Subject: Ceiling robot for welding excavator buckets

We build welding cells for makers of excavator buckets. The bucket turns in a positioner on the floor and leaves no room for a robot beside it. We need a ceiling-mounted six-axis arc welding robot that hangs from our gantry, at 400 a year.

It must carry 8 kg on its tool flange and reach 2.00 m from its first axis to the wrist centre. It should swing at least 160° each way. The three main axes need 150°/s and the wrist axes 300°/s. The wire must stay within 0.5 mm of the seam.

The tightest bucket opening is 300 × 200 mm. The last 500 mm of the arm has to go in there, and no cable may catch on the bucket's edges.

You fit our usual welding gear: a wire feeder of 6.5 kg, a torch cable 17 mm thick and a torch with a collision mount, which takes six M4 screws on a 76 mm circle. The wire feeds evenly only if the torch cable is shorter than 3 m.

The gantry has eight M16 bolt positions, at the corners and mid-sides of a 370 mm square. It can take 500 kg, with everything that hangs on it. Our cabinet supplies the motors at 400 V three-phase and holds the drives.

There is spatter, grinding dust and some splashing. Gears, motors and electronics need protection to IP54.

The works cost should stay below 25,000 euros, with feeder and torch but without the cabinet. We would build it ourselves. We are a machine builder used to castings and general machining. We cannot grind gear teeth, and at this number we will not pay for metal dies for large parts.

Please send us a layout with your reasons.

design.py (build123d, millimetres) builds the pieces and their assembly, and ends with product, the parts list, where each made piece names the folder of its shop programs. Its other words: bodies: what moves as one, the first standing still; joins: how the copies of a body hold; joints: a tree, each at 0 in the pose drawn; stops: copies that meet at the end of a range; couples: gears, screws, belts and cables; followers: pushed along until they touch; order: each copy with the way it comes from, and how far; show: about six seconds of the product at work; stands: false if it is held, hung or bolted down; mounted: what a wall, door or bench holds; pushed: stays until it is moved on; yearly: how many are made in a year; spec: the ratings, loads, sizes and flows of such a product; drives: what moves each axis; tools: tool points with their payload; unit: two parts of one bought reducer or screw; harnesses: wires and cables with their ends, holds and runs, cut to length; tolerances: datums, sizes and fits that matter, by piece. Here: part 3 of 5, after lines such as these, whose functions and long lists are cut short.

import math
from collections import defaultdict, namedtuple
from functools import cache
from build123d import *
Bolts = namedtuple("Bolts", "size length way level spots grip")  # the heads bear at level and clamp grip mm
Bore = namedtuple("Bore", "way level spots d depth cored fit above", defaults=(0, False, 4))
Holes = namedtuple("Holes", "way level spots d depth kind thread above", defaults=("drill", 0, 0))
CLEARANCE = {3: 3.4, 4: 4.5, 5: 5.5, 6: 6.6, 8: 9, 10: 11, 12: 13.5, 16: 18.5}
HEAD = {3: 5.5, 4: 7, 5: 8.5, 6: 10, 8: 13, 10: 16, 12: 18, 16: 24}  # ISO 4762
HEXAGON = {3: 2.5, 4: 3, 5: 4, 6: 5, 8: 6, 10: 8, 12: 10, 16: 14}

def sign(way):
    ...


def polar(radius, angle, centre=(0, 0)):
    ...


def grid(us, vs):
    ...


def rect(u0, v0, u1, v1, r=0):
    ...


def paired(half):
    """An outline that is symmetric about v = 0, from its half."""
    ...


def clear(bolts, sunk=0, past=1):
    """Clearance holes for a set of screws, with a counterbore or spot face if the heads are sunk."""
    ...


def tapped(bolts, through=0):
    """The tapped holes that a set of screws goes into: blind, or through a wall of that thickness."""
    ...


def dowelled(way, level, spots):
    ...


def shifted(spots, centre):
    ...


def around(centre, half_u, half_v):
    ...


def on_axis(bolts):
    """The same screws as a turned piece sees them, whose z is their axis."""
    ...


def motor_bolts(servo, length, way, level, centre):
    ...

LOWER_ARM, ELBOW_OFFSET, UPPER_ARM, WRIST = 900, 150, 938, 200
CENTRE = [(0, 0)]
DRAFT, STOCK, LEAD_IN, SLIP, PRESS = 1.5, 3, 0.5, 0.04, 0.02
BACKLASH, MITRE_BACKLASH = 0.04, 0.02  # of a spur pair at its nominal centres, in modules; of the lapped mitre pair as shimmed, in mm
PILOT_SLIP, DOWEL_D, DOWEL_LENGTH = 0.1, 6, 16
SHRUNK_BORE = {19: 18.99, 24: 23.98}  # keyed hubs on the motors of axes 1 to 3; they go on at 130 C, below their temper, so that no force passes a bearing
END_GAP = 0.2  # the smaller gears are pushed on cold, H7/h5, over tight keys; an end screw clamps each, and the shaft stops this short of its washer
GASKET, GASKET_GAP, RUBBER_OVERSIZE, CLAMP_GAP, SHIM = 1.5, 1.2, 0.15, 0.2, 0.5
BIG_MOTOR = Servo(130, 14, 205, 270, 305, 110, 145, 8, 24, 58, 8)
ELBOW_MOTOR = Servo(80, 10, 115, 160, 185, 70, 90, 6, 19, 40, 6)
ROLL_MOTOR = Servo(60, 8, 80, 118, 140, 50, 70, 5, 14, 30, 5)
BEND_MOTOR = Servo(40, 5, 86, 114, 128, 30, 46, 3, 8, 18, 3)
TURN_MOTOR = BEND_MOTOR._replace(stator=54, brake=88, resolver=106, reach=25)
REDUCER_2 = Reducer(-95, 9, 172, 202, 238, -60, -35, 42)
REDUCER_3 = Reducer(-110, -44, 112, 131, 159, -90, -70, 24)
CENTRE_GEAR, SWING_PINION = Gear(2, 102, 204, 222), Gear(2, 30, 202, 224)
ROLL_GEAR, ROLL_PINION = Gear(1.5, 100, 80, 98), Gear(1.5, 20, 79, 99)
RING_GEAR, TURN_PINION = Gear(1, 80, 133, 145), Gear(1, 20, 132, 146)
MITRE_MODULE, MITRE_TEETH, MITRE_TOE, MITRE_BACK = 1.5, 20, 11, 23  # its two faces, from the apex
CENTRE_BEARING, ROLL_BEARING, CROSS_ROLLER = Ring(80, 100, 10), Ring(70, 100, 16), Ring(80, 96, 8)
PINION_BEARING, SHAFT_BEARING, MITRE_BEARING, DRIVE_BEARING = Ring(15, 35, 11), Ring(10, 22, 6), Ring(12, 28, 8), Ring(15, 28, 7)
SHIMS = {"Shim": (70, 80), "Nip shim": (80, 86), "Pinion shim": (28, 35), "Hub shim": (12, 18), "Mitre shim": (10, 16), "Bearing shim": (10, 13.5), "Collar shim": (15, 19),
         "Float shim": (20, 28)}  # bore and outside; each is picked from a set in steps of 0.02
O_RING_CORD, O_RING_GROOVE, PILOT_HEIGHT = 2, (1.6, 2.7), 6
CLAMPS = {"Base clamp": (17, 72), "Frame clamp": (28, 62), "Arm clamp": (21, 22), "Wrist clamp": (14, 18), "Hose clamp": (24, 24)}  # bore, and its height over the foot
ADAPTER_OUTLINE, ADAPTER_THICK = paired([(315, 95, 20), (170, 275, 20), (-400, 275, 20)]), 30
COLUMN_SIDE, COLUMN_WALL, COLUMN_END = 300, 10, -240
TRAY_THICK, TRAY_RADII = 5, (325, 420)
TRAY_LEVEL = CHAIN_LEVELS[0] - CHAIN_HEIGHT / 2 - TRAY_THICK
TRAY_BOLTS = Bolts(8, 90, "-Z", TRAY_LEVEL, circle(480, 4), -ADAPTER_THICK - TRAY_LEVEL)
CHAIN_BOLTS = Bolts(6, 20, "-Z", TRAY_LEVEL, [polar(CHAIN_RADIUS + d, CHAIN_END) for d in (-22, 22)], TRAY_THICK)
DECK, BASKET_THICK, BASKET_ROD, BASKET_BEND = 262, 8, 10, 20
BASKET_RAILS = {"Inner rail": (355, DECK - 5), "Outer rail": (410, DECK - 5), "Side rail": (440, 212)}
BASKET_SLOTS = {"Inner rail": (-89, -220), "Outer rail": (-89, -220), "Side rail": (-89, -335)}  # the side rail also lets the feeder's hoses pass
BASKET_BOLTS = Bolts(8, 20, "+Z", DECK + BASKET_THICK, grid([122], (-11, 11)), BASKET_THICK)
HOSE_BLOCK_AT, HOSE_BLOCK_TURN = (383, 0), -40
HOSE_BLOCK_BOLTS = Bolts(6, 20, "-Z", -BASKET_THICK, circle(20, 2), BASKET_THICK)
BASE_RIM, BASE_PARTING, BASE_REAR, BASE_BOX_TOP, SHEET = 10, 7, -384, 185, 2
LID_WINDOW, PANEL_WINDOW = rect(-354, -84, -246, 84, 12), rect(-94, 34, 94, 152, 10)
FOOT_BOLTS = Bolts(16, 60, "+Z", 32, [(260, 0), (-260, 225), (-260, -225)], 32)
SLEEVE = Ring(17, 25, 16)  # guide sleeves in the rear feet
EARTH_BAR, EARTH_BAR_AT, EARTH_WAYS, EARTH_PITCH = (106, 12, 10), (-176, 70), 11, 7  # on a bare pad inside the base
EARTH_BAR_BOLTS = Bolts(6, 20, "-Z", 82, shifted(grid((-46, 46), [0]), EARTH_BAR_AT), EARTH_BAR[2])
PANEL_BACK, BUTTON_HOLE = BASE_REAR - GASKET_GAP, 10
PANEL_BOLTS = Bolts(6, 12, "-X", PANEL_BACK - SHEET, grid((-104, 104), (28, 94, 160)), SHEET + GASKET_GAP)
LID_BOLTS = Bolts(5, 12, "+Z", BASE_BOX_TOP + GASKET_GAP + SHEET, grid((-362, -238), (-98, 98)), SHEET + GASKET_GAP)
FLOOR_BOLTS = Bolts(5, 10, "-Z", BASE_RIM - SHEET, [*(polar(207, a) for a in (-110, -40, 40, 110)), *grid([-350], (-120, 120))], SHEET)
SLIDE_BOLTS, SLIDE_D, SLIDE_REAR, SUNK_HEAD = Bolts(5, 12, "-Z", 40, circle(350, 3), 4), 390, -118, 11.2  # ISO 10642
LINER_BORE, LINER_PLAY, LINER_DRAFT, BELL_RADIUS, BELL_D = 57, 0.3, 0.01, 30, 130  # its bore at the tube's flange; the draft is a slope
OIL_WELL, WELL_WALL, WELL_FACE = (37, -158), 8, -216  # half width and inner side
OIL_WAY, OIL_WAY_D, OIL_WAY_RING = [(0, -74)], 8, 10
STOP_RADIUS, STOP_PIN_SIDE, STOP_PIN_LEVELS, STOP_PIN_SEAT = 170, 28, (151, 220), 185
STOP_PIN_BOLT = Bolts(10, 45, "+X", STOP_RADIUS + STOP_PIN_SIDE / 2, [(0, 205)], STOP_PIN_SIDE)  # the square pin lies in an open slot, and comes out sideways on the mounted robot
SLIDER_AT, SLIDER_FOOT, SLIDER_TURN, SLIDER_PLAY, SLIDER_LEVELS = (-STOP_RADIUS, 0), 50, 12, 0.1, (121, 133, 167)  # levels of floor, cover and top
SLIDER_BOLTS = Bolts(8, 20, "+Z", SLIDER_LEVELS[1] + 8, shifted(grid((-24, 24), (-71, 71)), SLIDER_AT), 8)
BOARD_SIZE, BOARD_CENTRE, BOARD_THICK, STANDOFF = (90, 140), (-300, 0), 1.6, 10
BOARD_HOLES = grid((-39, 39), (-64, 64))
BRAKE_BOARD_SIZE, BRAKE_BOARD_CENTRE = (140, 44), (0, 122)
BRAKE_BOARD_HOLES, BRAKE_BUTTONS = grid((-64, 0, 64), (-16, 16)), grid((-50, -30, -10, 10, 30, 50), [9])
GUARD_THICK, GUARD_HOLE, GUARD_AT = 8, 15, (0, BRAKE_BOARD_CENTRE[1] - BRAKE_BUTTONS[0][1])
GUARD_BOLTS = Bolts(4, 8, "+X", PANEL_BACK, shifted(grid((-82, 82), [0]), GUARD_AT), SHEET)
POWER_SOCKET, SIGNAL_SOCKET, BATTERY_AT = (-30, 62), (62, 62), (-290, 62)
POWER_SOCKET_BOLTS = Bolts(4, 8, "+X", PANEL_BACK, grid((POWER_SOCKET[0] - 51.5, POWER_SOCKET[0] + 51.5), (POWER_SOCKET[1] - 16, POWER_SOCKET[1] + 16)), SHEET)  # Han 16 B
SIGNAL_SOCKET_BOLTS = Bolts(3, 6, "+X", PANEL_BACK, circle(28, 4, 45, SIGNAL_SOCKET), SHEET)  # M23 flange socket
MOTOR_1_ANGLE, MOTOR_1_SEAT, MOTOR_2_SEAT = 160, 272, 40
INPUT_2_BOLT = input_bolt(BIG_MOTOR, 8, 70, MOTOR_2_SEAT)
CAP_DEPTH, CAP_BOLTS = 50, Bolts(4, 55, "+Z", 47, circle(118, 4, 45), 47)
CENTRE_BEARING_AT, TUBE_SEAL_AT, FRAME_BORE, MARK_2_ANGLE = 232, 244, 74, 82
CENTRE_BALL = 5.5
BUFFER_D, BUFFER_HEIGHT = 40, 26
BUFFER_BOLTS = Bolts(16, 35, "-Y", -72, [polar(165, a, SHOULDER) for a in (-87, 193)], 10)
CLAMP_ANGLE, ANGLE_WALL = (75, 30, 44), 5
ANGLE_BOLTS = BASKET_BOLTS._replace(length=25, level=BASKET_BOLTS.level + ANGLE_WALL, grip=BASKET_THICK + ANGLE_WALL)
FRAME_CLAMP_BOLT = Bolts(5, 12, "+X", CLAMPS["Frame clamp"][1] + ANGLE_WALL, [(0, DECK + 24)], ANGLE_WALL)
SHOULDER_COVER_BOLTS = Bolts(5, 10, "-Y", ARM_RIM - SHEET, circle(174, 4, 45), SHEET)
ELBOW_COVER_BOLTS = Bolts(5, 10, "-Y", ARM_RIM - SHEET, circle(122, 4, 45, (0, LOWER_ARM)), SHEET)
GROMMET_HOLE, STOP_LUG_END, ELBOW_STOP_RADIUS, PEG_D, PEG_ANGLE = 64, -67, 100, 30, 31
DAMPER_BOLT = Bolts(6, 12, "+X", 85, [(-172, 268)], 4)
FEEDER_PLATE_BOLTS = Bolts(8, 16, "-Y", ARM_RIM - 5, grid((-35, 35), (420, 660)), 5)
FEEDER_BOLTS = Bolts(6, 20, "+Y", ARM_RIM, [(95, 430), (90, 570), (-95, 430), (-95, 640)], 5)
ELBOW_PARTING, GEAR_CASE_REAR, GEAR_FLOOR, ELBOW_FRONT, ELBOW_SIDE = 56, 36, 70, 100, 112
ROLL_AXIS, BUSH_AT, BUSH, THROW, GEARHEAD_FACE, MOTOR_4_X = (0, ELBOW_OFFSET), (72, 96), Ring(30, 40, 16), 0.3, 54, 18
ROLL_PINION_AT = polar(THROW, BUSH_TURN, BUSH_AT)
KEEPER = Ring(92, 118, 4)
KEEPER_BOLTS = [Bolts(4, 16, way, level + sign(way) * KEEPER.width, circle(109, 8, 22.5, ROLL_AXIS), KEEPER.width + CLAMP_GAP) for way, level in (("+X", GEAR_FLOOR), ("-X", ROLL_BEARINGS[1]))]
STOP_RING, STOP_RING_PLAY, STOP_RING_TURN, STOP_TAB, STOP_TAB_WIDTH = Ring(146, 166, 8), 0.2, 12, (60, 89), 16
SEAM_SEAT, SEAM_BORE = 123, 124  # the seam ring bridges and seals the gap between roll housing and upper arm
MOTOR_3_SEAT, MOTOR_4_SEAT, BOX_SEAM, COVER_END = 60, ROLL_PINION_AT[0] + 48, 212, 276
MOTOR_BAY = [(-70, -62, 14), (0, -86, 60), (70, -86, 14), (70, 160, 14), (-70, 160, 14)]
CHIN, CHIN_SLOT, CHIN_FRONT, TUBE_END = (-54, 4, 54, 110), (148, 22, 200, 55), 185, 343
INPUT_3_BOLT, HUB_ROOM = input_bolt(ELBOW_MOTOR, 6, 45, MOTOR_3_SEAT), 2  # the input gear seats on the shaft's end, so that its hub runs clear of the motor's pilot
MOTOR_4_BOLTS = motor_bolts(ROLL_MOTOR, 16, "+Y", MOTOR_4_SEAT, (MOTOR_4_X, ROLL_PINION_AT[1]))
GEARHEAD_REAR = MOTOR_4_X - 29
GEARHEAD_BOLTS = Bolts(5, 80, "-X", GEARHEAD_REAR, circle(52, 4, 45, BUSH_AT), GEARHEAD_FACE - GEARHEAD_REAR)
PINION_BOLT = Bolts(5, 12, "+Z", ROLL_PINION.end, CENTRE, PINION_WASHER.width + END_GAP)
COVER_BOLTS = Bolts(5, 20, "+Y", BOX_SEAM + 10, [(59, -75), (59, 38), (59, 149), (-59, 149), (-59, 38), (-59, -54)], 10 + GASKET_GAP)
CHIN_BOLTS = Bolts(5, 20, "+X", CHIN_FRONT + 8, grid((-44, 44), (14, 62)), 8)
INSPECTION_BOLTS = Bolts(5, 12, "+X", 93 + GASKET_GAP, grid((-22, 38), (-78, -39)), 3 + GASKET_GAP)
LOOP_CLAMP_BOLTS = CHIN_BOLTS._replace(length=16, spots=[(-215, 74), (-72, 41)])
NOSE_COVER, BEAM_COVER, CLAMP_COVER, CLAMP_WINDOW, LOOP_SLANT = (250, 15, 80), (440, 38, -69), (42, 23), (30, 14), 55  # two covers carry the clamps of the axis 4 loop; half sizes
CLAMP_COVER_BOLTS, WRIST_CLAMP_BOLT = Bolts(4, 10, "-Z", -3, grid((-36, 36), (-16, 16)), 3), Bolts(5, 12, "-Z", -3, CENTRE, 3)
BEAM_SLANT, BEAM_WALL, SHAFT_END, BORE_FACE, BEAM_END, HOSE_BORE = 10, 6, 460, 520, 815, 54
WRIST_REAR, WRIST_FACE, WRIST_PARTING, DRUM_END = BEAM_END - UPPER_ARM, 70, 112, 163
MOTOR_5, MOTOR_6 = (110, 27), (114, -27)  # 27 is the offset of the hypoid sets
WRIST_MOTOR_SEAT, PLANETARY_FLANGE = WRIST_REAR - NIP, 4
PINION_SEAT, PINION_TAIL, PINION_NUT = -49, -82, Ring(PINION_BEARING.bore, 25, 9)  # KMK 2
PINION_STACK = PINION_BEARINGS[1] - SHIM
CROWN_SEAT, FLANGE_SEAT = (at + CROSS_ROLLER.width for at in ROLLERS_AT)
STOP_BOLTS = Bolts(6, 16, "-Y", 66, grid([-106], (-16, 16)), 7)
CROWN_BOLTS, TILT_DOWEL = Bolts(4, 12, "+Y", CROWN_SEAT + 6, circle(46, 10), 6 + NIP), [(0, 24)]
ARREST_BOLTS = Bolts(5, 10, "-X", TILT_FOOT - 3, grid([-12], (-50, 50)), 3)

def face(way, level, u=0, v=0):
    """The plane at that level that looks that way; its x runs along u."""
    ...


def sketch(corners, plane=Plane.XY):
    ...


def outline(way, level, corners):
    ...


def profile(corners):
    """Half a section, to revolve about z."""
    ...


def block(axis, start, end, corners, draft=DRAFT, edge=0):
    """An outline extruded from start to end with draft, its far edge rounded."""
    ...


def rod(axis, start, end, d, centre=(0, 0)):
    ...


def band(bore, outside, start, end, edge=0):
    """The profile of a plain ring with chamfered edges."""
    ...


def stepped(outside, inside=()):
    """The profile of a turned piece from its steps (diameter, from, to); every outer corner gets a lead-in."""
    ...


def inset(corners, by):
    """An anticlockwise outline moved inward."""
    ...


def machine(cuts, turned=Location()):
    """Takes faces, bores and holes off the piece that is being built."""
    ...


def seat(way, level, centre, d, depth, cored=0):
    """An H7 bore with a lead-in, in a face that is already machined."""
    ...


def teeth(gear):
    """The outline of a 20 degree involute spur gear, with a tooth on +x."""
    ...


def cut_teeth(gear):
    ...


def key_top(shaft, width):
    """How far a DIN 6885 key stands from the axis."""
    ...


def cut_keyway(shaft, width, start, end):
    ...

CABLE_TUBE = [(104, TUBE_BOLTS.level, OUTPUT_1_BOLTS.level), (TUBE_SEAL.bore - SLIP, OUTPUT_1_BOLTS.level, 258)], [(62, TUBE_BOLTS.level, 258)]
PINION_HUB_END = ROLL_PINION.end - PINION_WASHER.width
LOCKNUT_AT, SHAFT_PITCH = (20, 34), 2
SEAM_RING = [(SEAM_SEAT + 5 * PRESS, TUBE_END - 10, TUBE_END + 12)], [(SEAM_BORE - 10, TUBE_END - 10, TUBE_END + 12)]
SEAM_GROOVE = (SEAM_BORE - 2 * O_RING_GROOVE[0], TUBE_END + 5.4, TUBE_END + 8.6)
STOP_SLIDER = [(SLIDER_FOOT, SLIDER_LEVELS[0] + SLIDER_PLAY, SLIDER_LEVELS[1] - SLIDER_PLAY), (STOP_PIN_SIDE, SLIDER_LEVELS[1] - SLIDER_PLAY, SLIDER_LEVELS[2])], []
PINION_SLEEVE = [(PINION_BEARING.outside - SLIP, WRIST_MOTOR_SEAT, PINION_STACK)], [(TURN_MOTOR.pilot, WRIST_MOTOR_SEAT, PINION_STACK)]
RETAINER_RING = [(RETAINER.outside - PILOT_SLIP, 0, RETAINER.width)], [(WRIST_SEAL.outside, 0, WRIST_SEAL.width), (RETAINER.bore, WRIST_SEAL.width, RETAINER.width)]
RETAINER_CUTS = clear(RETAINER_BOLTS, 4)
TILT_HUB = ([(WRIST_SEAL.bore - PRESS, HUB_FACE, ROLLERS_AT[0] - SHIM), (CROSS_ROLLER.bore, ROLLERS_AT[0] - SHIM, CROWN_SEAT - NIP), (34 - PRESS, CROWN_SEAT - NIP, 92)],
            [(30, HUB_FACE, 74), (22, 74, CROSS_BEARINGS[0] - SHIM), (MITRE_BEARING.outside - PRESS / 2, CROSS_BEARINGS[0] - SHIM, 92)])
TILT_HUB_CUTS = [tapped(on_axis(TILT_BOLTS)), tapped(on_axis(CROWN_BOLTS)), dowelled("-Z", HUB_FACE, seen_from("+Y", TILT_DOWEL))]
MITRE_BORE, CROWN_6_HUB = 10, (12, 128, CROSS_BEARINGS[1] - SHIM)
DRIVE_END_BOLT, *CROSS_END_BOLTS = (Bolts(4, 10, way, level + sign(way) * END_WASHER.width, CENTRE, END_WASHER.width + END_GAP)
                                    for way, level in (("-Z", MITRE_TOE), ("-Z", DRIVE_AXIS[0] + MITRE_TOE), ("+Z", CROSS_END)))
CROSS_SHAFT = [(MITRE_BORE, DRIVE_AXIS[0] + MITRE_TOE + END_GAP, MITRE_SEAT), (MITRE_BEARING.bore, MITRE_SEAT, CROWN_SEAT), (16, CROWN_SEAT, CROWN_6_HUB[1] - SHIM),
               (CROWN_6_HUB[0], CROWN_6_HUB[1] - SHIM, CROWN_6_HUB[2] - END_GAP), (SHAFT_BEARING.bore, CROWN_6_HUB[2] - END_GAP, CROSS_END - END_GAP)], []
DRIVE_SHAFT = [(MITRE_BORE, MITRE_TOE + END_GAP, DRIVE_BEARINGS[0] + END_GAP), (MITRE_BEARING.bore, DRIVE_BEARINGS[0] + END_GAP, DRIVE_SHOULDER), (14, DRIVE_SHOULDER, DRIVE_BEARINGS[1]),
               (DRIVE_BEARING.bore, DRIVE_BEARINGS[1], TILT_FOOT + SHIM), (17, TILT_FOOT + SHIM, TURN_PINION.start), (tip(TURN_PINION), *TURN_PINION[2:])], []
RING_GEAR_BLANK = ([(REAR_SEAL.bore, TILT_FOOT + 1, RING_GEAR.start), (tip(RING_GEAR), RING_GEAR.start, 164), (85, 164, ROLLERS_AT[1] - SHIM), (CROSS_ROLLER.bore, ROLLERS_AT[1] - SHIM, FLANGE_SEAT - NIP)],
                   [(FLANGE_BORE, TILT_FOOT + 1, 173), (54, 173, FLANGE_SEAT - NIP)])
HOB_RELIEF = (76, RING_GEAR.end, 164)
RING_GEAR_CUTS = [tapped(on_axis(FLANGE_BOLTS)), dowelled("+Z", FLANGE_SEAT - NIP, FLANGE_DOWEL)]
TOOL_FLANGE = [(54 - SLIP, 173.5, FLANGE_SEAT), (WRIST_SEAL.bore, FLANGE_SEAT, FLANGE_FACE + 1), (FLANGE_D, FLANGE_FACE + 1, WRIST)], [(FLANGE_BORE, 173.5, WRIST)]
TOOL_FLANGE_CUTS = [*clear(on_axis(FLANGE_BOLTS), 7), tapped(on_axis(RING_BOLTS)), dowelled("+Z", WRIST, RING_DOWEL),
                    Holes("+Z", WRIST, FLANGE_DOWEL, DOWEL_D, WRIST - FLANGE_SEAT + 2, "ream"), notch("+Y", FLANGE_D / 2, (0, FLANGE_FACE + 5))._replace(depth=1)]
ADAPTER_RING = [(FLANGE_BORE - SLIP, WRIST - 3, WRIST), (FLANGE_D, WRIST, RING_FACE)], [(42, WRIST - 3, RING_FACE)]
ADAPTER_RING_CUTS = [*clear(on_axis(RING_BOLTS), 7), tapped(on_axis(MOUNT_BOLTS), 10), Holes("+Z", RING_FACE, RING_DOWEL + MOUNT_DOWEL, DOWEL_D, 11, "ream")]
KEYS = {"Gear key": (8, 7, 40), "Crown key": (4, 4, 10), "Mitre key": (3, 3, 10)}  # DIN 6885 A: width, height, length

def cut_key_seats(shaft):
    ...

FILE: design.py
def make_seam_ring():
    with BuildPart() as part:
        revolve(profile(stepped(*SEAM_RING)), Axis.Z)
        revolve(profile(band(SEAM_GROOVE[0], SEAM_BORE + 2, *SEAM_GROOVE[1:])), Axis.Z, mode=Mode.SUBTRACT)
    return part.part


def make_pinion_sleeve():
    with BuildPart() as part:
        revolve(profile(stepped(*PINION_SLEEVE)), Axis.Z)
    return part.part


def make_retainer():
    with BuildPart() as part:
        revolve(profile(stepped(*RETAINER_RING)), Axis.Z)
        machine(RETAINER_CUTS)
    return part.part


def make_tilt_hub():
    with BuildPart() as part:
        revolve(profile(stepped(*TILT_HUB)), Axis.Z)
        machine(TILT_HUB_CUTS)
    return part.part


def make_cross_shaft():
    with BuildPart() as part:
        revolve(profile(stepped(*CROSS_SHAFT)), Axis.Z)
        cut_key_seats("Cross shaft")
        machine([tapped(bolt) for bolt in CROSS_END_BOLTS])
    return part.part


def make_drive_shaft():
    with BuildPart() as part:
        revolve(profile(stepped(*DRIVE_SHAFT)), Axis.Z)
        cut_teeth(TURN_PINION)
        cut_key_seats("Drive shaft")
        machine([tapped(DRIVE_END_BOLT)])
    return part.part


def make_ring_gear():
    with BuildPart() as part:
        revolve(profile(stepped(*RING_GEAR_BLANK)), Axis.Z)
        revolve(profile(band(HOB_RELIEF[0], 90, *HOB_RELIEF[1:])), Axis.Z, mode=Mode.SUBTRACT)
        cut_teeth(RING_GEAR)
        machine(RING_GEAR_CUTS)
    return part.part


def make_tool_flange():
    with BuildPart() as part:
        revolve(profile(stepped(*TOOL_FLANGE)), Axis.Z)
        machine(TOOL_FLANGE_CUTS)
    return part.part


def make_adapter_ring():
    with BuildPart() as part:
        revolve(profile(stepped(*ADAPTER_RING)), Axis.Z)
        machine(ADAPTER_RING_CUTS)
    return part.part


# ---------------------------------------------------------------- Plate, sheet, bar and boards
ADAPTER_CUTS = [Bore("+Z", 0, FOOT_BOLTS.spots, 60, 0, above=1), tapped(FOOT_BOLTS, ADAPTER_THICK), *(seat("+Z", 0, at, SLEEVE.outside, 8) for at in FOOT_BOLTS.spots[1:]), tapped(TRAY_BOLTS, ADAPTER_THICK)]
STOP_BAR, STOP_BEVEL = (-117, 57, -95, 73, 40), 25  # x and y from, x and y to, half length
STANDOFF_HOLE = 4.2


def pierce(way, level, spots, d):
    with Locations(*(face(way, level, *at).location for at in spots)):
        Hole(d / 2, depth=40)


def plate(bolts, corners=None, d=0, centre=(0, 0), holes=(), windows=(), gap=0):
    """A flat piece that lies under the heads of its screws: an outline, or a disc. gap: the room of a gasket beneath it."""
    bolts = bolts._replace(grip=bolts.grip - gap)
    way, level = bolts.way, bolts.level - sign(bolts.way) * bolts.grip
    with BuildPart() as part:
        if corners:
            extrude(outline(way, level, corners), bolts.grip)
        else:
            with BuildSketch(face(way, level, *centre)):
                Circle(d / 2)
            extrude(amount=bolts.grip)
        for window in windows:
            extrude(outline(way, level, window), bolts.grip, mode=Mode.SUBTRACT)
        for spots, across in ((bolts.spots, CLEARANCE[bolts.size]), *holes):
            pierce(way, level, spots, across)
    return part.part


GASKETS = {"Lid gasket": (LID_BOLTS, rect(-374, -110, -229, 110, 8), LID_WINDOW), "Panel gasket": (PANEL_BOLTS, rect(-115, 16, 115, 173, 8), PANEL_WINDOW),
           "Inspection gasket": (INSPECTION_BOLTS, rect(-30, -86, 46, -28, 7), rect(-14, -66, 28, -44, 6)),
           "Cover gasket": (COVER_BOLTS, inset(MOTOR_BAY, 1), [(-52, -47, 8), (52, -64, 8), (52, 142, 8), (-52, 142, 8)])}  # screws, outline and window


def gasket(name):
    """Drawn at its free thickness; its cover squeezes it by a fifth."""
    bolts, corners, window = GASKETS[name]
    return plate(bolts._replace(level=bolts.level + sign(bolts.way) * (GASKET - bolts.grip), grip=GASKET), corners, windows=[window])


def make_lid_gasket():
    return gasket("Lid gasket")


def make_panel_gasket():
    return gasket("Panel gasket")


def make_inspection_gasket():
    return gasket("Inspection gasket")


def make_cover_gasket():
    return gasket("Cover gasket")


GLAND_LEVEL, GLAND_THICK, GLAND_AT = -51, 8, (CHIN_FRONT - CLAMPS["Arm clamp"][1], LOOP_CLAMP_BOLTS.spots[1][1])
TUBE_GLAND_LEVEL, GLAND_SLIT = 259, 0.3


def make_chin_gland():  # closes the elbow round the harness; its slit lets it over the bundle
    x, low, _, high = CHIN_SLOT
    with BuildPart() as part:
        extrude(outline("+Y", GLAND_LEVEL, [(x, low, 10), (CHIN_FRONT, low), (CHIN_FRONT, high), (x, high, 10)]), GLAND_THICK)
        pierce("+Y", GLAND_LEVEL, [GLAND_AT], CLAMPS["Arm clamp"][0])
        extrude(outline("+Y", GLAND_LEVEL, rect(*around((CHIN_FRONT, GLAND_AT[1]), CHIN_FRONT - GLAND_AT[0], GLAND_SLIT / 2))), GLAND_THICK, mode=Mode.SUBTRACT)
    return part.part


def make_tube_gland():  # closes the cable tube, and with it the base, round the harness
    with BuildPart() as part:
        with BuildSketch(Plane.XY.offset(TUBE_GLAND_LEVEL)):
            Circle(FRAME_BORE / 2 - SLIP)
            Circle(CLAMPS["Frame clamp"][0] / 2, mode=Mode.SUBTRACT)
            with Locations((FRAME_BORE / 2, 0)):
                Rectangle(FRAME_BORE, GLAND_SLIT, mode=Mode.SUBTRACT)
        extrude(amount=GLAND_THICK)
    return part.part


def make_adapter_plate():
    with BuildPart() as part:
        extrude(outline("+Z", -ADAPTER_THICK, ADAPTER_OUTLINE), ADAPTER_THICK)
        pierce("+Z", 0, CENTRE, 80)  # vents the column
        machine(ADAPTER_CUTS)
    return part.part


def make_adapter_column():
    with BuildPart() as part:
        with BuildSketch(Plane.XY.offset(COLUMN_END)):
            RectangleRounded(COLUMN_SIDE, COLUMN_SIDE, 2 * COLUMN_WALL)
            RectangleRounded(COLUMN_SIDE - 2 * COLUMN_WALL, COLUMN_SIDE - 2 * COLUMN_WALL, COLUMN_WALL, mode=Mode.SUBTRACT)
        extrude(amount=-ADAPTER_THICK - COLUMN_END)
    return part.part


def make_gantry_flange():
    return plate(Bolts(16, 0, "+Z", COLUMN_END, [at for at in grid((-185, 0, 185), (-185, 0, 185)) if any(at)], 20), rect(-220, -220, 220, 220, 20))


def make_chain_tray():
    """One half of the ring against which the chain's upper run lies."""
    inner, outer = TRAY_RADII
    with BuildPart() as part:
        with BuildSketch(Plane.XY.offset(TRAY_LEVEL)):
            Circle(outer)
            Circle(inner, mode=Mode.SUBTRACT)
            with PolarLocations(290, len(TRAY_BOLTS.spots)):
                RectangleRounded(150, 70, 20)
        extrude(amount=TRAY_THICK)
        pierce("+Z", TRAY_LEVEL, TRAY_BOLTS.spots, CLEARANCE[TRAY_BOLTS.size])
        pierce("+Z", TRAY_LEVEL, [(side * u, side * v) for u, v in CHAIN_BOLTS.spots for side in (-1, 1)], CLEARANCE[CHAIN_BOLTS.size])
        split(bisect_by=Plane.YZ.rotated((0, 0, 45)).offset(0.5))
    return part.part


def basket_bracket(start, half, holes):
    """A strip that runs outward under the rails and is bent up round the side rail."""
    radius, level = BASKET_RAILS["Side rail"]
    wall, top, end = radius + BASKET_ROD / 2, DECK + BASKET_THICK, level - 12
    with BuildPart() as part:
        extrude(outline("+Y", -half, [(start, DECK), (wall, DECK, BASKET_BEND), (wall, end), (wall + BASKET_THICK, end), (wall + BASKET_THICK, top, BASKET_BEND + BASKET_THICK), (start, top)]), 2 * half)
        for bolts in holes:
            pierce("+Z", DECK, bolts.spots, CLEARANCE[bolts.size])
    return part.part


SHOULDER_CLAMP_BOLT = Bolts(5, 16, "-Z", DECK, [(232, 0)], BASKET_THICK)
HOSE_CLAMP_BOLT = SHOULDER_CLAMP_BOLT._replace(spots=[(328, 0)])
TIE_BOLTS = Bolts(6, 30, "-Z", DECK - BASKET_ROD, [polar(u, HOSE_BLOCK_TURN, HOSE_BLOCK_AT) for u, _ in HOSE_BLOCK_BOLTS.spots], BASKET_ROD + BASKET_THICK)  # through the chain's end link and a tie
BASKET_ARM, BASKET_TIE = (108, 23, (BASKET_BOLTS, SHOULDER_CLAMP_BOLT, HOSE_CLAMP_BOLT)), (340, 15, (TIE_BOLTS,))


def make_basket_arm():
    return basket_bracket(*BASKET_ARM)


def make_basket_tie():
    return basket_bracket(*BASKET_TIE)


def rail_arc(name):
    """Where a rail starts on the frame, and how far it goes round."""
    start, end = (math.degrees(math.asin(y / BASKET_RAILS[name][0])) for y in BASKET_SLOTS[name])
    return start, round(360 + end - start, 1)


def rail(name):
    with BuildPart() as part:
        with BuildSketch(Plane.XZ), Locations(BASKET_RAILS[name]):
            Circle(BASKET_ROD / 2)
        revolve(axis=Axis.Z, revolution_arc=rail_arc(name)[1])
    return part.part


def make_inner_rail():
    return rail("Inner rail")


def make_outer_rail():
    return rail("Outer rail")


def make_side_rail():
    return rail("Side rail")


PANEL_BUTTONS = shifted([(u, -v) for u, v in BRAKE_BUTTONS], BRAKE_BOARD_CENTRE)


def make_connector_plate():
    u, v = POWER_SOCKET
    holes = [(shifted(BRAKE_BOARD_HOLES, BRAKE_BOARD_CENTRE), STANDOFF_HOLE), (PANEL_BUTTONS, BUTTON_HOLE), ([SIGNAL_SOCKET], 20),
             *((bolts.spots, CLEARANCE[bolts.size]) for bolts in (POWER_SOCKET_BOLTS, SIGNAL_SOCKET_BOLTS, GUARD_BOLTS))]
    return plate(*GASKETS["Panel gasket"][:2], holes=holes, windows=[rect(u - 41, v - 18, u + 41, v + 18, 3)], gap=GASKET_GAP)


GUARD_CUTS = [tapped(GUARD_BOLTS, GUARD_THICK)]


def make_button_guard():  # the brake buttons lie 5 mm down in its holes, where only a fingertip reaches them
    with BuildPart() as part:
        extrude(outline("-X", PANEL_BOLTS.level, rect(*around(GUARD_AT, 90, 14), 6)), GUARD_THICK)
        pierce("-X", PANEL_BOLTS.level, PANEL_BUTTONS, GUARD_HOLE)
        machine(GUARD_CUTS)
    return part.part


def make_base_lid():
    return plate(*GASKETS["Lid gasket"][:2], holes=[(shifted(BOARD_HOLES, BOARD_CENTRE), STANDOFF_HOLE)], gap=GASKET_GAP)


BATTERY_BOLTS = Bolts(4, 8, "-Z", FLOOR_BOLTS.level, shifted(grid((-25, 25), [0]), BATTERY_AT), SHEET)


def make_floor_plate():
    with BuildPart() as part:
        with BuildSketch(Plane.XY.offset(FLOOR_BOLTS.level)):
            Circle(214)
            with Locations((-240, 0)):
                RectangleRounded(286, 254, 14)
        extrude(amount=SHEET)
        for bolts in (FLOOR_BOLTS, BATTERY_BOLTS):
            pierce("+Z", BASE_RIM, bolts.spots, CLEARANCE[bolts.size])
    return part.part


def make_slide_plate():
    half, side = OIL_WELL
    with BuildPart() as part:
        with BuildSketch(Plane.XY.offset(SLIDE_BOLTS.level)):
            Circle(SLIDE_D / 2)
            Circle(BELL_D / 2 + LINER_PLAY, mode=Mode.SUBTRACT)
            with Locations((SLIDE_REAR, 0)):
                Rectangle(SLIDE_D, SLIDE_D, align=(Align.MAX, Align.CENTER), mode=Mode.SUBTRACT)
            with Locations((0, side + WELL_WALL + STOCK)):
                RectangleRounded(2 * (half + WELL_WALL + STOCK), 100, 16, align=(Align.CENTER, Align.MAX), mode=Mode.SUBTRACT)
        extrude(amount=SLIDE_BOLTS.grip)
        with Locations(*(face("-Z", SLIDE_BOLTS.level, *at).location for at in SLIDE_BOLTS.spots)):
            CounterSinkHole(CLEARANCE[SLIDE_BOLTS.size] / 2, SUNK_HEAD / 2, counter_sink_angle=90)
    return part.part


def make_tube_liner():  # it stands on the cable tube's flange, with its rim under the slide plate
    (bore, flange, end), top, wall = CABLE_TUBE[1][0], SLIDE_BOLTS.level, SLIDE_BOLTS.grip
    inner, outer, bell, rim = LINER_BORE / 2, bore / 2 - LINER_PLAY, BELL_D / 2, top + wall
    narrower, wider = LINER_DRAFT * (end - flange), LINER_DRAFT * (flange - top)
    with BuildPart() as part:
        revolve(profile([(inner - narrower, end), (inner + wider, top, BELL_RADIUS), (bell - 0.1, top), (bell, rim), (bell + 6, rim), (bell + 6, rim + 2), (bell - 2, rim + 2), (bell - 4, rim),
                         (inner + wall + wider, rim, BELL_RADIUS - wall), (inner + wall, flange), (outer, flange), (outer - narrower, end)]), Axis.Z)
    return part.part


def make_shoulder_cover():
    return plate(SHOULDER_COVER_BOLTS, d=186, holes=[(CENTRE, GROMMET_HOLE)])


def make_elbow_hub_cover():
    return plate(ELBOW_COVER_BOLTS, d=134, centre=(0, LOWER_ARM), holes=[([(0, LOWER_ARM)], GROMMET_HOLE)])


def make_feeder_plate():
    return plate(FEEDER_PLATE_BOLTS, [(-110, 404, 10), (108, 404, 10), (102, 585, 10), (50, 676, 10), (-110, 676, 10)], holes=[(FEEDER_BOLTS.spots, CLEARANCE[FEEDER_BOLTS.size])], windows=[rect(-65, 445, 55, 630, 20)])


def make_chin_plate():
    corners = [(-52, 5, 6), (52, 5, 6), (52, 77, 4), (-85, 77, 10), (-230, 88, 8), (-230, 61, 8), (-92, 58, 10), (-84, 32, 6), (-52, 30, 6)]
    return plate(CHIN_BOLTS, corners, holes=[(LOOP_CLAMP_BOLTS.spots, CLEARANCE[LOOP_CLAMP_BOLTS.size])])


def make_inspection_plate():
    return plate(*GASKETS["Inspection gasket"][:2], gap=GASKET_GAP)


def make_arresting_plate():  # it bears only on the flats of the swivel's plastic sheath
    half = [(25, 20, 16), (-4, 29, 6), (-5, 57, 6), (-19, 57, 6), (-19, 26, 4), (-26, 16, 8)]
    cable_slot = [(4, -26.5), (4, -21, 2), (9, -21, 2), (9, -25)]
    corners = paired(half)
    return plate(ARREST_BOLTS, corners[:-1] + cable_slot + corners[-1:], holes=[(grid([-6], (-22.5, 22.5)), 3.4)], windows=[rect(-15.1, -17.5, 15.1, 17.5, 6)])


def make_bearing_keeper():
    return plate(KEEPER_BOLTS[0], d=KEEPER.outside, centre=ROLL_AXIS, holes=[([ROLL_AXIS], KEEPER.bore)], gap=CLAMP_GAP)


def make_crown_shim():  # sets the crown of axis 5 to its pinion; it is cut from several gauges
    return plate(CROWN_BOLTS._replace(level=CROWN_SEAT + SHIM, grip=SHIM), d=86, holes=[(CENTRE, 34.4)])


def make_clamp_cover():
    return plate(CLAMP_COVER_BOLTS, rect(*around((0, 0), *CLAMP_COVER), 5), holes=[(WRIST_CLAMP_BOLT.spots, CLEARANCE[WRIST_CLAMP_BOLT.size])])


def make_stop_ring():
    with BuildPart() as part:
        with BuildSketch(face("+X", ELBOW_FRONT + STOP_RING_PLAY, *ROLL_AXIS)):
            Circle(STOP_RING.outside / 2)
            Circle(STOP_RING.bore / 2, mode=Mode.SUBTRACT)
            with Locations((0, sum(STOP_TAB) / 2)):
                SlotCenterToCenter(STOP_TAB[1] - STOP_TAB[0], STOP_TAB_WIDTH, rotation=90)
        extrude(amount=STOP_RING.width)
    return part.part


def make_slider_cover():
    with BuildPart() as part:
        add(plate(SLIDER_BOLTS, rect(*around(SLIDER_AT, 37, 84), 9)))
        with BuildSketch(face("+Z", SLIDER_LEVELS[1])):
            with BuildLine(mode=Mode.PRIVATE) as way:
                CenterArc((0, 0), STOP_RADIUS, 180 - SLIDER_TURN, 2 * SLIDER_TURN)
            SlotArc(way.wire(), STOP_PIN_SIDE + 2 * SLIDER_PLAY)
        extrude(amount=SLIDER_BOLTS.grip, mode=Mode.SUBTRACT)
    return part.part

def make_stop_pin():  # it bends to take up a crash, and is then renewed
    with BuildPart() as part:
        with BuildSketch(face("+Z", STOP_PIN_LEVELS[0], STOP_RADIUS)):
            Rectangle(STOP_PIN_SIDE, STOP_PIN_SIDE)
        extrude(amount=STOP_PIN_LEVELS[1] - STOP_PIN_LEVELS[0])
        machine(clear(STOP_PIN_BOLT))
    return part.part


def make_stop_slider():
    with BuildPart() as part:
        revolve(profile(stepped(*STOP_SLIDER)), Axis.Z)
    return part.part


def make_stop_block():
    x0, y0, x1, y1, half = STOP_BAR
    lean = (x1 - x0) / 2 * math.tan(math.radians(STOP_BEVEL))
    with BuildPart() as part:
        extrude(outline("+Y", y0, paired([(x1, half - lean), (x0, half + lean)])), y1 - y0)
        machine(clear(STOP_BOLTS, 10))
    return part.part


CLAMP_ANGLE_CUTS = [*clear(ANGLE_BOLTS), Holes("-X", CLAMPS["Frame clamp"][1], FRAME_CLAMP_BOLT.spots, CLEARANCE[FRAME_CLAMP_BOLT.size], ANGLE_WALL + 1)]


def make_clamp_angle():  # holds the harness where it leaves axis 1
    (long, high, wide), x, z, wall = CLAMP_ANGLE, CLAMPS["Frame clamp"][1], BASKET_BOLTS.level, ANGLE_WALL
    with BuildPart() as part:
        extrude(outline("+Y", -wide / 2, [(x, z), (x + long, z), (x + long, z + wall), (x + wall, z + wall), (x + wall, z + high), (x, z + high)]), wide)
        machine(CLAMP_ANGLE_CUTS)
    return part.part


def board(size, holes):
    with BuildPart() as part:
        with BuildSketch():
            Rectangle(*size)
            with Locations(*holes):
                Circle(1.6, mode=Mode.SUBTRACT)
        extrude(amount=BOARD_THICK)
    return part.part


def make_measuring_board():
    return board(BOARD_SIZE, BOARD_HOLES)


def make_brake_board():
    return board(BRAKE_BOARD_SIZE, BRAKE_BOARD_HOLES)


# ---------------------------------------------------------------- Bought parts
def make_screw(size, length):
    with BuildPart() as part:
        revolve(profile([(0, -length), (size / 2 - 0.5, -length), (size / 2, 0.5 - length), (size / 2, 0), (HEAD[size] / 2, 0), (HEAD[size] / 2, 0.9 * size), (HEAD[size] / 2 - 0.1 * size, size), (0, size)]), Axis.Z)
        with BuildSketch(Plane.XY.offset(size)):
            RegularPolygon(HEXAGON[size] / 2, 6, major_radius=False)
        extrude(amount=-0.55 * size, mode=Mode.SUBTRACT)
    return part.part


def make_sunk_screw():
    size, length = SLIDE_BOLTS[:2]
    with BuildPart() as part:
        revolve(profile([(0, -length), (size / 2 - 0.5, -length), (size / 2, 0.5 - length), (size / 2, (size - SUNK_HEAD) / 2), (SUNK_HEAD / 2, 0), (0, 0)]), Axis.Z)
        with BuildSketch():
            RegularPolygon(1.5, 6, major_radius=False)
        extrude(amount=-2, mode=Mode.SUBTRACT)
    return part.part


def make_breather():  # its sintered filter is not drawn
    with BuildPart() as part:
        revolve(profile(stepped([(10, -10, 0), (13, 0, 12)])), Axis.Z)
        with BuildSketch():
            RegularPolygon(7, 6, major_radius=False)
        extrude(amount=5)
        add([rod("Z", -10, 10, 4), rod("X", -7, 7, 2, (0, 8))], mode=Mode.SUBTRACT)
    return part.part


def make_oil_plug():
    with BuildPart() as part:
        revolve(profile(stepped([(10, -10, 0), (16, 0, 4)])), Axis.Z)
        with BuildSketch(Plane.XY.offset(4)):
            RegularPolygon(2.5, 6, major_radius=False)
        extrude(amount=-5, mode=Mode.SUBTRACT)
    return part.part


def make_ring(bore, outside, width, edge=0.3):
    with BuildPart() as part:
        revolve(profile(band(bore, outside, 0, width, edge) if bore else stepped([(outside, 0, width)])), Axis.Z)
    return part.part


def make_shim(name):
    bore, outside = SHIMS[name]
    return make_ring(bore + 0.1, outside - 0.1, SHIM, 0)


def race(size):
    """Where a bearing's inner ring ends."""
    return size.bore + (size.outside - size.bore) * (0.45 if size.bore > 20 else 0.32)


def make_inner_ring(size):  # balls and rollers are not drawn
    return make_ring(size.bore, race(size), size.width)


def make_outer_ring(size):
    inside = [(race(size) + 0.06, 0, size.width)] if size.bore <= 20 else [(race(size) + 4, 0, 1), (race(size) + 0.06, 1, size.width - 1), (race(size) + 4, size.width - 1, size.width)]
    with BuildPart() as part:
        revolve(profile(band(size.bore, size.outside, 0, size.width, 0.3)), Axis.Z)
        add([rod("Z", start, end, d) for d, start, end in inside], mode=Mode.SUBTRACT)
    return part.part


def ball_row(size, ball):
    return profile(rect(*around(((size.bore + size.outside) / 4, size.width / 2), ball / 2, ball / 2)))


def make_centre_bearing_inner():
    with BuildPart() as part:
        add(make_inner_ring(CENTRE_BEARING))
        revolve(ball_row(CENTRE_BEARING, CENTRE_BALL + 2 * SLIP), Axis.Z, mode=Mode.SUBTRACT)
    return part.part


def make_centre_bearing_outer():  # its balls run in the inner ring's deep groove, and so keep it from sliding out of its seat
    with BuildPart() as part:
        add(make_outer_ring(CENTRE_BEARING))
        revolve(ball_row(CENTRE_BEARING, CENTRE_BALL), Axis.Z)
    return part.part


def make_seal(size):
    a, b, w = size.bore / 2 - 2 * RUBBER_OVERSIZE, size.outside / 2 + RUBBER_OVERSIZE, size.width
    with BuildPart() as part:
        revolve(profile([(a + 0.8, 0), (b, 0), (b, w), (b - 1.5, w), (b - 1.5, 1.5), (a + 2, 1.5), (a + 2, w - 1), (a, w - 1), (a, w - 2.5)]), Axis.Z)
    return part.part


def make_sealing_cap(bore, width):
    d = bore + 2 * RUBBER_OVERSIZE
    with BuildPart() as part:
        revolve(profile([(0, 2), (0.3 * d, 2), (0.3 * d + 2, 0), (d / 2, 0, 1), (d / 2, width), (d / 2 - 2.5, width), (d / 2 - 2.5, 4), (0, 4)]), Axis.Z)
    return part.part


def make_key(name):
    width, height, length = KEYS[name]
    with BuildPart() as part:
        with BuildSketch(Plane.YZ):
            SlotOverall(length, width, rotation=90)
        extrude(amount=-height)
    return part.part


def make_o_ring(d):
    with BuildPart() as part:
        Torus(d / 2 - O_RING_GROOVE[0] + O_RING_CORD / 2, O_RING_CORD / 2)
    return part.part


def cut_o_ring_groove(d, level):
    deep, wide = O_RING_GROOVE
    revolve(profile(band(d - 2 * deep, d + 2, level - wide / 2, level + wide / 2)), Axis.Z, mode=Mode.SUBTRACT)


def sockets(servo):
    """Mouths of a motor's power and resolver sockets, and the way they look."""
    if servo.side < 50:
        return [(0, y, -servo.resolver) for y in (-7, 8)], "-Z"
    big = servo.side > 100
    return [(servo.side / 2 + (18 if big else 9), y, (45 if big else 0) - servo.brake) for y in ((-20, 22) if big else (-10, 11))], "+Z"


def motor_body(servo, start, end):
    """A length of the motor's square body, fluted at the corners for its screws."""
    with BuildSketch(Plane.XY.offset(-end)) as section:
        RectangleRounded(servo.side, servo.side, servo.side / 5)
        with PolarLocations(servo.circle / 2 + servo.screw, 4, 45):
            SlotOverall(HEAD[servo.screw] + 1.5 + 2 * servo.screw, HEAD[servo.screw] + 1.5, mode=Mode.SUBTRACT)
    extrude(section.sketch, end - start)


def make_stator(servo):
    big = servo.side > 70
    with BuildPart() as part:
        with BuildSketch(Plane.XY.offset(-servo.flange)):
            RectangleRounded(servo.side, servo.side, servo.side / 16)
            with PolarLocations(servo.circle / 2, 4, 45):
                Circle(CLEARANCE[servo.screw] / 2, mode=Mode.SUBTRACT)
        extrude(amount=servo.flange)
        motor_body(servo, servo.flange, servo.stator)
        add(rod("Z", 0, PILOT_HEIGHT if big else 2.5, servo.pilot - SLIP))
        if big:
            cut_o_ring_groove(servo.pilot, PILOT_HEIGHT / 2)
        if servo.side > 100:  # cooling ribs
            with BuildSketch(Plane.XY.offset(10 - servo.stator)), PolarLocations(servo.side / 2, 4), GridLocations(0, 12, 1, 6):
                Rectangle(5, 5)
            extrude(amount=servo.stator - servo.flange - 25, mode=Mode.SUBTRACT)
        add([rod("Z", -servo.stator, PILOT_HEIGHT, servo.shaft + 4.06), rod("Z", 8 - servo.stator, -servo.flange - 8, servo.side / 2 + 1)], mode=Mode.SUBTRACT)
    return part.part


def make_brake(servo):
    with BuildPart() as part:
        motor_body(servo, servo.stator, servo.brake)
        add([rod("Z", -servo.brake, -servo.stator, servo.shaft + 5), rod("Z", -servo.stator - 12, -servo.stator - 6, 0.7 * servo.side + 1)], mode=Mode.SUBTRACT)
        if servo.side > 100:
            for (x, y, z), d in zip(sockets(servo)[0], (28, 21)):  # angled M23 and M17 sockets
                add([rod("Z", z - 40, z, d, (x, y)), rod("X", servo.side / 2 - 1, x, d - 2, (y, z - 25))])
            machine([tapped(CAP_BOLTS)], face("-Z", -servo.brake).location)
    return part.part


def make_resolver(servo):
    with BuildPart() as part:
        if servo.side > 100:
            add(rod("Z", -servo.resolver, -servo.brake, 62))
        else:
            motor_body(servo, servo.brake, servo.resolver)
        if 50 < servo.side < 100:
            extrude(outline("+Z", -servo.resolver, rect(servo.side / 2 - 3, -19, servo.side / 2 + 17, 19, 2)), servo.resolver - servo.brake)
        add(rod("Z", 4 - servo.resolver, -servo.brake, servo.shaft + 11), mode=Mode.SUBTRACT)
    return part.part


ROTOR_THREADS = {servo: [tapped(bolt._replace(way="+Z", level=servo.reach + bolt.grip))] for servo, bolt in ((BIG_MOTOR, INPUT_2_BOLT), (ELBOW_MOTOR, INPUT_3_BOLT))}


def make_rotor(servo):
    collar = 10 if servo.side > 100 else 6 if servo.side > 70 else 3
    with BuildPart() as part:
        add([rod("Z", 6 - servo.resolver, collar, servo.shaft + 4), rod("Z", 8.05 - servo.stator, -servo.flange - 8.05, servo.side / 2), rod("Z", 0, servo.reach, servo.shaft),
             rod("Z", -servo.stator - 11.8, -servo.stator - 6.2, 0.7 * servo.side), rod("Z", 6 - servo.resolver, -servo.brake - 3, servo.shaft + 10)])
        extrude(outline("+Z", collar + 3, rect(0, -servo.key / 2, key_top(servo.shaft, servo.key), servo.key / 2)), servo.reach - collar - 5)
        machine(ROTOR_THREADS.get(servo, []))
    return part.part


def make_reducer_case(size, bolts):
    """The case with its pin ring, which the two main bearings hold between the halves of the carrier."""
    start, ring = size.face + 7, (size.flange_from, size.flange_to)
    with BuildPart() as part:
        revolve(profile(stepped([(size.body_d - PILOT_SLIP, start, ring[0]), (size.flange_d, *ring), (size.body_d - PILOT_SLIP, ring[1], size.back)],
                                [(size.output_d - 0.02, start, ring[0]), (size.output_d - 16, *ring), (size.output_d - 0.02, ring[1], size.back)])), Axis.Z)
        cut_o_ring_groove(size.body_d, size.flange_to + 6)
        pierce("+Z", size.flange_from, centred(bolts).spots, CLEARANCE[bolts.size])
    return part.part


def centred(bolts):
    u, v = (sum(values) / len(values) for values in zip(*bolts.spots))
    return on_axis(bolts)._replace(spots=shifted(bolts.spots, (-u, -v)))


def make_reducer_carrier(size, bolts, dowel, oil_way=()):
    """oil_way: where the reducer's inside opens through its output face; it is drawn as one plain passage"""
    ring, d = (size.flange_from - 0.04, size.flange_to + 0.04), size.output_d - PILOT_SLIP
    inside = [(size.bore, size.face, 180), (100.06, 180, size.back)] if size.bore > 60 else [(size.bore, size.face, size.back)]
    with BuildPart() as part:
        revolve(profile(stepped([(d, size.face, ring[0]), (d - 16.5, *ring), (d, ring[1], size.back)], inside)), Axis.Z)
        machine([tapped(centred(bolts)), dowelled("-Z", size.face, dowel), Holes("-Z", size.face, oil_way, OIL_WAY_D, size.back - size.face)])
    return part.part


def make_centre_gear():
    with BuildPart() as part:
        extrude(teeth(CENTRE_GEAR), CENTRE_GEAR.end - CENTRE_GEAR.start, dir=(0, 0, 1))
        revolve(profile(stepped([(100, 180.04, CENTRE_GEAR.end + 2), (86, CENTRE_GEAR.end + 2, CENTRE_BEARING_AT), (CENTRE_BEARING.bore, CENTRE_BEARING_AT, CENTRE_BEARING_AT + CENTRE_BEARING.width)])), Axis.Z)
        add(rod("Z", 170, 250, 73), mode=Mode.SUBTRACT)
    return part.part


def socketed(steps, servo, start, end, sliding=False, cuts=()):
    """A shaft with a keyed socket for the motor at its end."""
    with BuildPart() as part:
        revolve(profile(stepped(steps)), Axis.Z)
        add(rod("Z", start, end, servo.shaft + SLIP / 2 if sliding else SHRUNK_BORE[servo.shaft]), mode=Mode.SUBTRACT)
        cut_keyway(servo.shaft, servo.key, start, end)
        machine(cuts)
    return part.part


def make_input_2():
    return socketed([(REDUCER_2.bore - 1, -88, -70), (30, -70, -28), (40, -28, MOTOR_2_SEAT - 10)], BIG_MOTOR, -20, MOTOR_2_SEAT,
                    cuts=clear(INPUT_2_BOLT, INPUT_2_BOLT.level - REDUCER_2.face))


def make_input_3():
    return socketed([(REDUCER_3.bore - 1, -104, -90), (20, -90, 12), (32, 12, MOTOR_3_SEAT - PILOT_HEIGHT - HUB_ROOM)], ELBOW_MOTOR, MOTOR_3_SEAT - ELBOW_MOTOR.reach, MOTOR_3_SEAT,
                    cuts=clear(INPUT_3_BOLT, INPUT_3_BOLT.level - REDUCER_3.face))


def make_gearhead():
    """About its output axis, which is z; the motor sits on the tower along +x."""
    tower = MOTOR_4_SEAT - ROLL_PINION_AT[0]
    with BuildPart() as part:
        add([rod("Z", GEARHEAD_REAR, GEARHEAD_FACE, 62), rod("Z", GEARHEAD_FACE, GEAR_FLOOR, BUSH.bore - PRESS), rod("X", 0, tower, 54, (0, MOTOR_4_X))])
        extrude(outline("-X", tower, rect(-30, MOTOR_4_X - 30, 30, MOTOR_4_X + 30, 4)), 12)
        add([rod("Z", MOTOR_4_X + 11, GEAR_FLOOR, 17.06), rod("Z", MOTOR_4_X + 11.95, MOTOR_4_X + 22.05, 43), rod("X", 2, tower, 24, (0, MOTOR_4_X)),
             rod("X", tower - 14.05, tower - 5.95, 32.06, (0, MOTOR_4_X)), rod("X", tower - 3, tower, ROLL_MOTOR.pilot, (0, MOTOR_4_X))], mode=Mode.SUBTRACT)
        machine([*GEARHEAD_THREADS, Holes("-Z", GEARHEAD_REAR, centred(GEARHEAD_BOLTS).spots, 6, GEARHEAD_BOLTS.grip)])  # wide, so that it follows the eccentric
    return part.part


GEARHEAD_THREADS = [tapped(motor_bolts(ROLL_MOTOR, MOTOR_4_BOLTS.length, "+X", MOTOR_4_SEAT - ROLL_PINION_AT[0], (0, MOTOR_4_X)))]


def make_gearhead_output():
    with BuildPart() as part:
        add([rod("Z", MOTOR_4_X + 12, MOTOR_4_X + 22, 42), rod("Z", MOTOR_4_X + 12, ROLL_PINION.start, 17), rod("Z", 60, PINION_HUB_END - END_GAP, ROLL_MOTOR.shaft)])
        extrude(outline("+Z", ROLL_PINION.start + 1, rect(0, -ROLL_MOTOR.key / 2, key_top(ROLL_MOTOR.shaft, ROLL_MOTOR.key), ROLL_MOTOR.key / 2)), 16)
        machine([tapped(PINION_BOLT)])
    return part.part


def make_gearhead_input():
    return socketed([(23, 3, 6), (32, 6, 14), (23, 14, 44)], ROLL_MOTOR, 0, ROLL_MOTOR.reach + 1, sliding=True)


HYPOID_PINION = [(PINION_BEARING.bore, PINION_TAIL, PINION_SEAT - SHIM), (19, PINION_SEAT - SHIM, PINION_SEAT + 3), (14, PINION_SEAT + 3, -36), (12, -36, -15)]  # the teeth of the bought hypoid sets are not drawn
PLANETARY_END = PINION_TAIL + 19


def make_bend_pinion():  # the sockets slide on their keys, so that no thrust reaches gearbox or motor
    return socketed(HYPOID_PINION, BEND_MOTOR, PINION_TAIL, PLANETARY_END + 1, sliding=True)


def make_turn_pinion():
    return socketed([(13.5, WRIST_REAR + 4, PINION_TAIL), *HYPOID_PINION], TURN_MOTOR, WRIST_REAR, WRIST_REAR + TURN_MOTOR.reach + 1, sliding=True)


def make_pinion_nut():
    bore, outside, width = PINION_NUT
    with BuildPart() as part:
        revolve(profile([(bore / 2, -width), (outside / 2, -width), (outside / 2, -1.2), (10.5, 0), (bore / 2, 0)]), Axis.Z)
        with BuildSketch(), PolarLocations(outside / 2, 4):
            Rectangle(4, 4)
        extrude(amount=-width, mode=Mode.SUBTRACT)
    return part.part


def make_planetary_case():
    """Its flange lies under the motor's, and its nose bears on the outer rings of the pinion's bearings."""
    side, rear = BEND_MOTOR.side, WRIST_MOTOR_SEAT
    inside = [(BEND_MOTOR.pilot, rear, rear + 3), (20, rear + 3, -95), (28, -95, -87), (12.06, -87, -84), (28, -84, PINION_STACK)]
    with BuildPart() as part:
        with BuildSketch(Plane.XY.offset(rear)):
            RectangleRounded(side, side, side / 16)
            with PolarLocations(BEND_MOTOR.circle / 2, 4, 45):
                Circle(CLEARANCE[BEND_MOTOR.screw] / 2, mode=Mode.SUBTRACT)
        extrude(amount=PLANETARY_FLANGE)
        revolve(profile(stepped(PINION_SLEEVE[0])), Axis.Z)
        add([rod("Z", start, end, d) for d, start, end in inside], mode=Mode.SUBTRACT)
    return part.part


def make_planetary_input():
    return socketed([(14, WRIST_MOTOR_SEAT + 3, -114), (19.94, -114, -108), (14, -108, -102), (6, -102, -95)], BEND_MOTOR, WRIST_REAR, WRIST_REAR + BEND_MOTOR.reach + 1, sliding=True)


def make_planetary_output():
    shaft, width = BEND_MOTOR.shaft, BEND_MOTOR.key
    with BuildPart() as part:
        revolve(profile(stepped([(27, -94.95, -87.05), (12, -87.05, PINION_TAIL - 1), (shaft, PINION_TAIL - 1, PLANETARY_END)])), Axis.Z)
        extrude(outline("+Z", PINION_TAIL + 1, rect(0, -width / 2, key_top(shaft, width), width / 2)), 16)
    return part.part


def make_crown_5():
    with BuildPart() as part:
        revolve(profile([(17, CROWN_SEAT + SHIM), (43, CROWN_SEAT + SHIM), (43, MOTOR_5[0] - 7.5), (31, MOTOR_5[0] - 6.3), (29, 92), (17, 92)]), Axis.Z)
        machine(clear(on_axis(CROWN_BOLTS)))
    return part.part


def make_crown_6():
    bore, start, end = CROWN_6_HUB
    with BuildPart() as part:
        revolve(profile([(bore / 2, start), (28, start), (30, MOTOR_6[0] + 6.3), (41, MOTOR_6[0] + 7.5), (41, 134), (12, 134), (12, 140), (10, end), (bore / 2, end)]), Axis.Z)
        cut_keyway(bore, KEYS["Crown key"][0], start, end)
    return part.part


def mitre_flank(height, side):
    """A point of a 20 degree spherical involute, on the back cone at that height over the pitch circle."""
    pitch = math.pi / 4
    base, cone = math.asin(math.sin(pitch) * math.cos(math.radians(20))), MITRE_MODULE * MITRE_TEETH / 2 / math.sin(pitch)

    def involute(angle):
        angle = max(angle, base)
        return math.acos(math.cos(angle) / math.cos(base)) / math.sin(base) - math.acos(math.tan(base) / math.tan(angle))

    angle = pitch + math.atan(height / cone)
    half = (math.pi - MITRE_BACKLASH / MITRE_MODULE) / (2 * MITRE_TEETH) + involute(pitch) - involute(angle)
    ray = Vector(math.sin(angle) * math.cos(half), side * math.sin(angle) * math.sin(half), math.cos(angle))
    return ray * (cone / ray.dot(Vector(math.sin(pitch), 0, math.cos(pitch))))


def make_mitre_gear():
    """Straight mitre gear with its apex at the origin."""
    m, r, slope = MITRE_MODULE, MITRE_MODULE * MITRE_TEETH / 2, math.sqrt(0.5)
    root = (r - 1.25 * m * slope, r + 1.25 * m * slope)
    toe = MITRE_TOE / root[1]
    left, right = ([mitre_flank(share * m, side) for share in (-1.5, -0.8, -0.6, -0.3, 0, 0.5, 1)] for side in (1, -1))
    heel = Wire([Edge.make_spline(left[1:]), Edge.make_spline(right[1:]), *(Edge.make_line(*ends) for ends in (left[:2], right[:2], (left[0], right[0]), (left[-1], right[-1])))])
    with BuildPart() as part:
        revolve(profile([(0, MITRE_TOE), (root[0] * toe, MITRE_TOE), root, (11, sum(root) - 11), (11, MITRE_BACK - 1), (8, MITRE_BACK - 1), (8, MITRE_BACK), (0, MITRE_BACK)]), Axis.Z)
        tooth = Solid.make_loft([heel.scale(share, about=(0, 0, 0)) for share in (toe + 0.01, 0.99)], ruled=True)
        with PolarLocations(0, MITRE_TEETH):
            add(tooth)
        add(rod("Z", 0, MITRE_BACK, MITRE_BORE), mode=Mode.SUBTRACT)
        cut_keyway(MITRE_BORE, KEYS["Mitre key"][0], 0, MITRE_BACK)
    return part.part


def make_locknut():
    with BuildPart() as part:
        revolve(profile(band(ROLL_BEARING.bore, 92, *LOCKNUT_AT, LEAD_IN)), Axis.Z)
        with BuildSketch(Plane.XY.offset(LOCKNUT_AT[0])), PolarLocations(46, 4):
            Rectangle(7, 8)
        extrude(amount=LOCKNUT_AT[1] - LOCKNUT_AT[0], mode=Mode.SUBTRACT)
    return part.part


CLAMP_THREAD = Holes("-Z", 0, CENTRE, 5, 10.5, "tap", 10)


def make_clamp(name):  # drawn shut, without its hinge and latch
    bore, height = CLAMPS[name]
    with BuildPart() as part:
        add(rod("X", -8, 8, bore + 7, (0, height)))
        extrude(outline("+Z", 0, rect(-7, -7, 7, 7, 3)), height)
        add(rod("X", -9, 9, bore, (0, height)), mode=Mode.SUBTRACT)
        machine([CLAMP_THREAD])
    return part.part


def make_grommet():
    r = GROMMET_HOLE / 2
    with BuildPart() as part:
        revolve(profile([(r - 5, -3, 2), (r + 2, -3, 1), (r + 2, 0), (r, 0), (r, SHEET), (r + 4, SHEET), (r + 4, SHEET + 3, 1), (r - 5, SHEET + 3, 2)]), Axis.Z)
    return part.part


def make_button_boot():
    r = BUTTON_HOLE / 2
    with BuildPart() as part:
        revolve(profile([(3, -1), (r + 1, -1), (r + 1, 0.2), (r, 0.2), (r, SHEET - 0.2), (r + 2, SHEET - 0.2), (r + 1, SHEET + 3, 1.5), (0, SHEET + 3), (0, SHEET + 1.7), (3, SHEET + 1.7)]), Axis.Z)
    return part.part


def make_set_screw(length):
    with BuildPart() as part:
        revolve(profile([(0, -length), (2.4, -length), (3, 0.6 - length), (3, 0), (0, 0)]), Axis.Z)
        with BuildSketch():
            RegularPolygon(1.5, 6, major_radius=False)
        extrude(amount=-3, mode=Mode.SUBTRACT)
    return part.part


def make_conduit_bush():
    """Its fingers snap behind the wall of the upper arm."""
    r, back = HOSE_BORE / 2 - 0.05, SHAFT_END + 4.9 - BORE_FACE
    with BuildPart() as part:
        revolve(profile([(17, 4), (30, 4), (30, 0), (r, 0), (r, back), (r + 0.7, back), (r - 0.2, back - 1.7), (r - 1.5, back - 1.7), (r - 1.5, -20), (17, -16)]), Axis.Z)
        with BuildSketch(Plane.XY.offset(-22)), PolarLocations(r, 8):
            Rectangle(8, 6)
        extrude(amount=-40, mode=Mode.SUBTRACT)
    return part.part


def make_buffer():
    with BuildPart() as part:
        inside = [(CLEARANCE[BUFFER_BOLTS.size], 0, BUFFER_BOLTS.grip), (HEAD[BUFFER_BOLTS.size] + 1, BUFFER_BOLTS.grip, BUFFER_HEIGHT)]
        revolve(profile(stepped([(BUFFER_D, 0, BUFFER_HEIGHT)], inside)), Axis.Z)
    return part.part


def make_damper():
    with BuildPart() as part:
        add(block("Z", 0, 11, rect(-27, -28, 27, 28, 6), 10, edge=2))
        machine(clear(centred(DAMPER_BOLT)._replace(level=DAMPER_BOLT.grip), 8))
    return part.part


def socket_threads(bolts):
    return tapped(centred(bolts)._replace(way="-Z", level=-bolts.grip))


def make_power_socket():
    with BuildPart() as part:
        extrude(sketch(rect(-57, -22, 57, 22, 4)), 10)
        extrude(sketch(rect(-46.5, -21.5, 46.5, 21.5, 5)), 29)
        extrude(sketch(rect(-40, -17, 40, 17, 3)), -10)
        extrude(outline("+Z", 14, rect(-43, -18, 43, 18, 3)), 16, mode=Mode.SUBTRACT)
        machine([socket_threads(POWER_SOCKET_BOLTS)])
    return part.part


def make_signal_socket():
    with BuildPart() as part:
        extrude(sketch(rect(-13.5, -13.5, 13.5, 13.5, 3)), 7)
        add([rod("Z", -8, 0, 19.5), rod("Z", 0, 26, 23)])
        add(rod("Z", 12, 26, 19), mode=Mode.SUBTRACT)
        machine([socket_threads(SIGNAL_SOCKET_BOLTS)])
    return part.part


def make_earth_bar():  # its terminal screws are not drawn
    long, wide, _ = EARTH_BAR
    return plate(EARTH_BAR_BOLTS, rect(*around(EARTH_BAR_AT, long / 2, wide / 2)))


BATTERY, BATTERY_LEVEL, BATTERY_HEIGHT = rect(-35, -19, 35, 19, 6), 12, 45


def make_battery():
    with BuildPart() as part:
        extrude(sketch(BATTERY), BATTERY_HEIGHT)
    return part.part
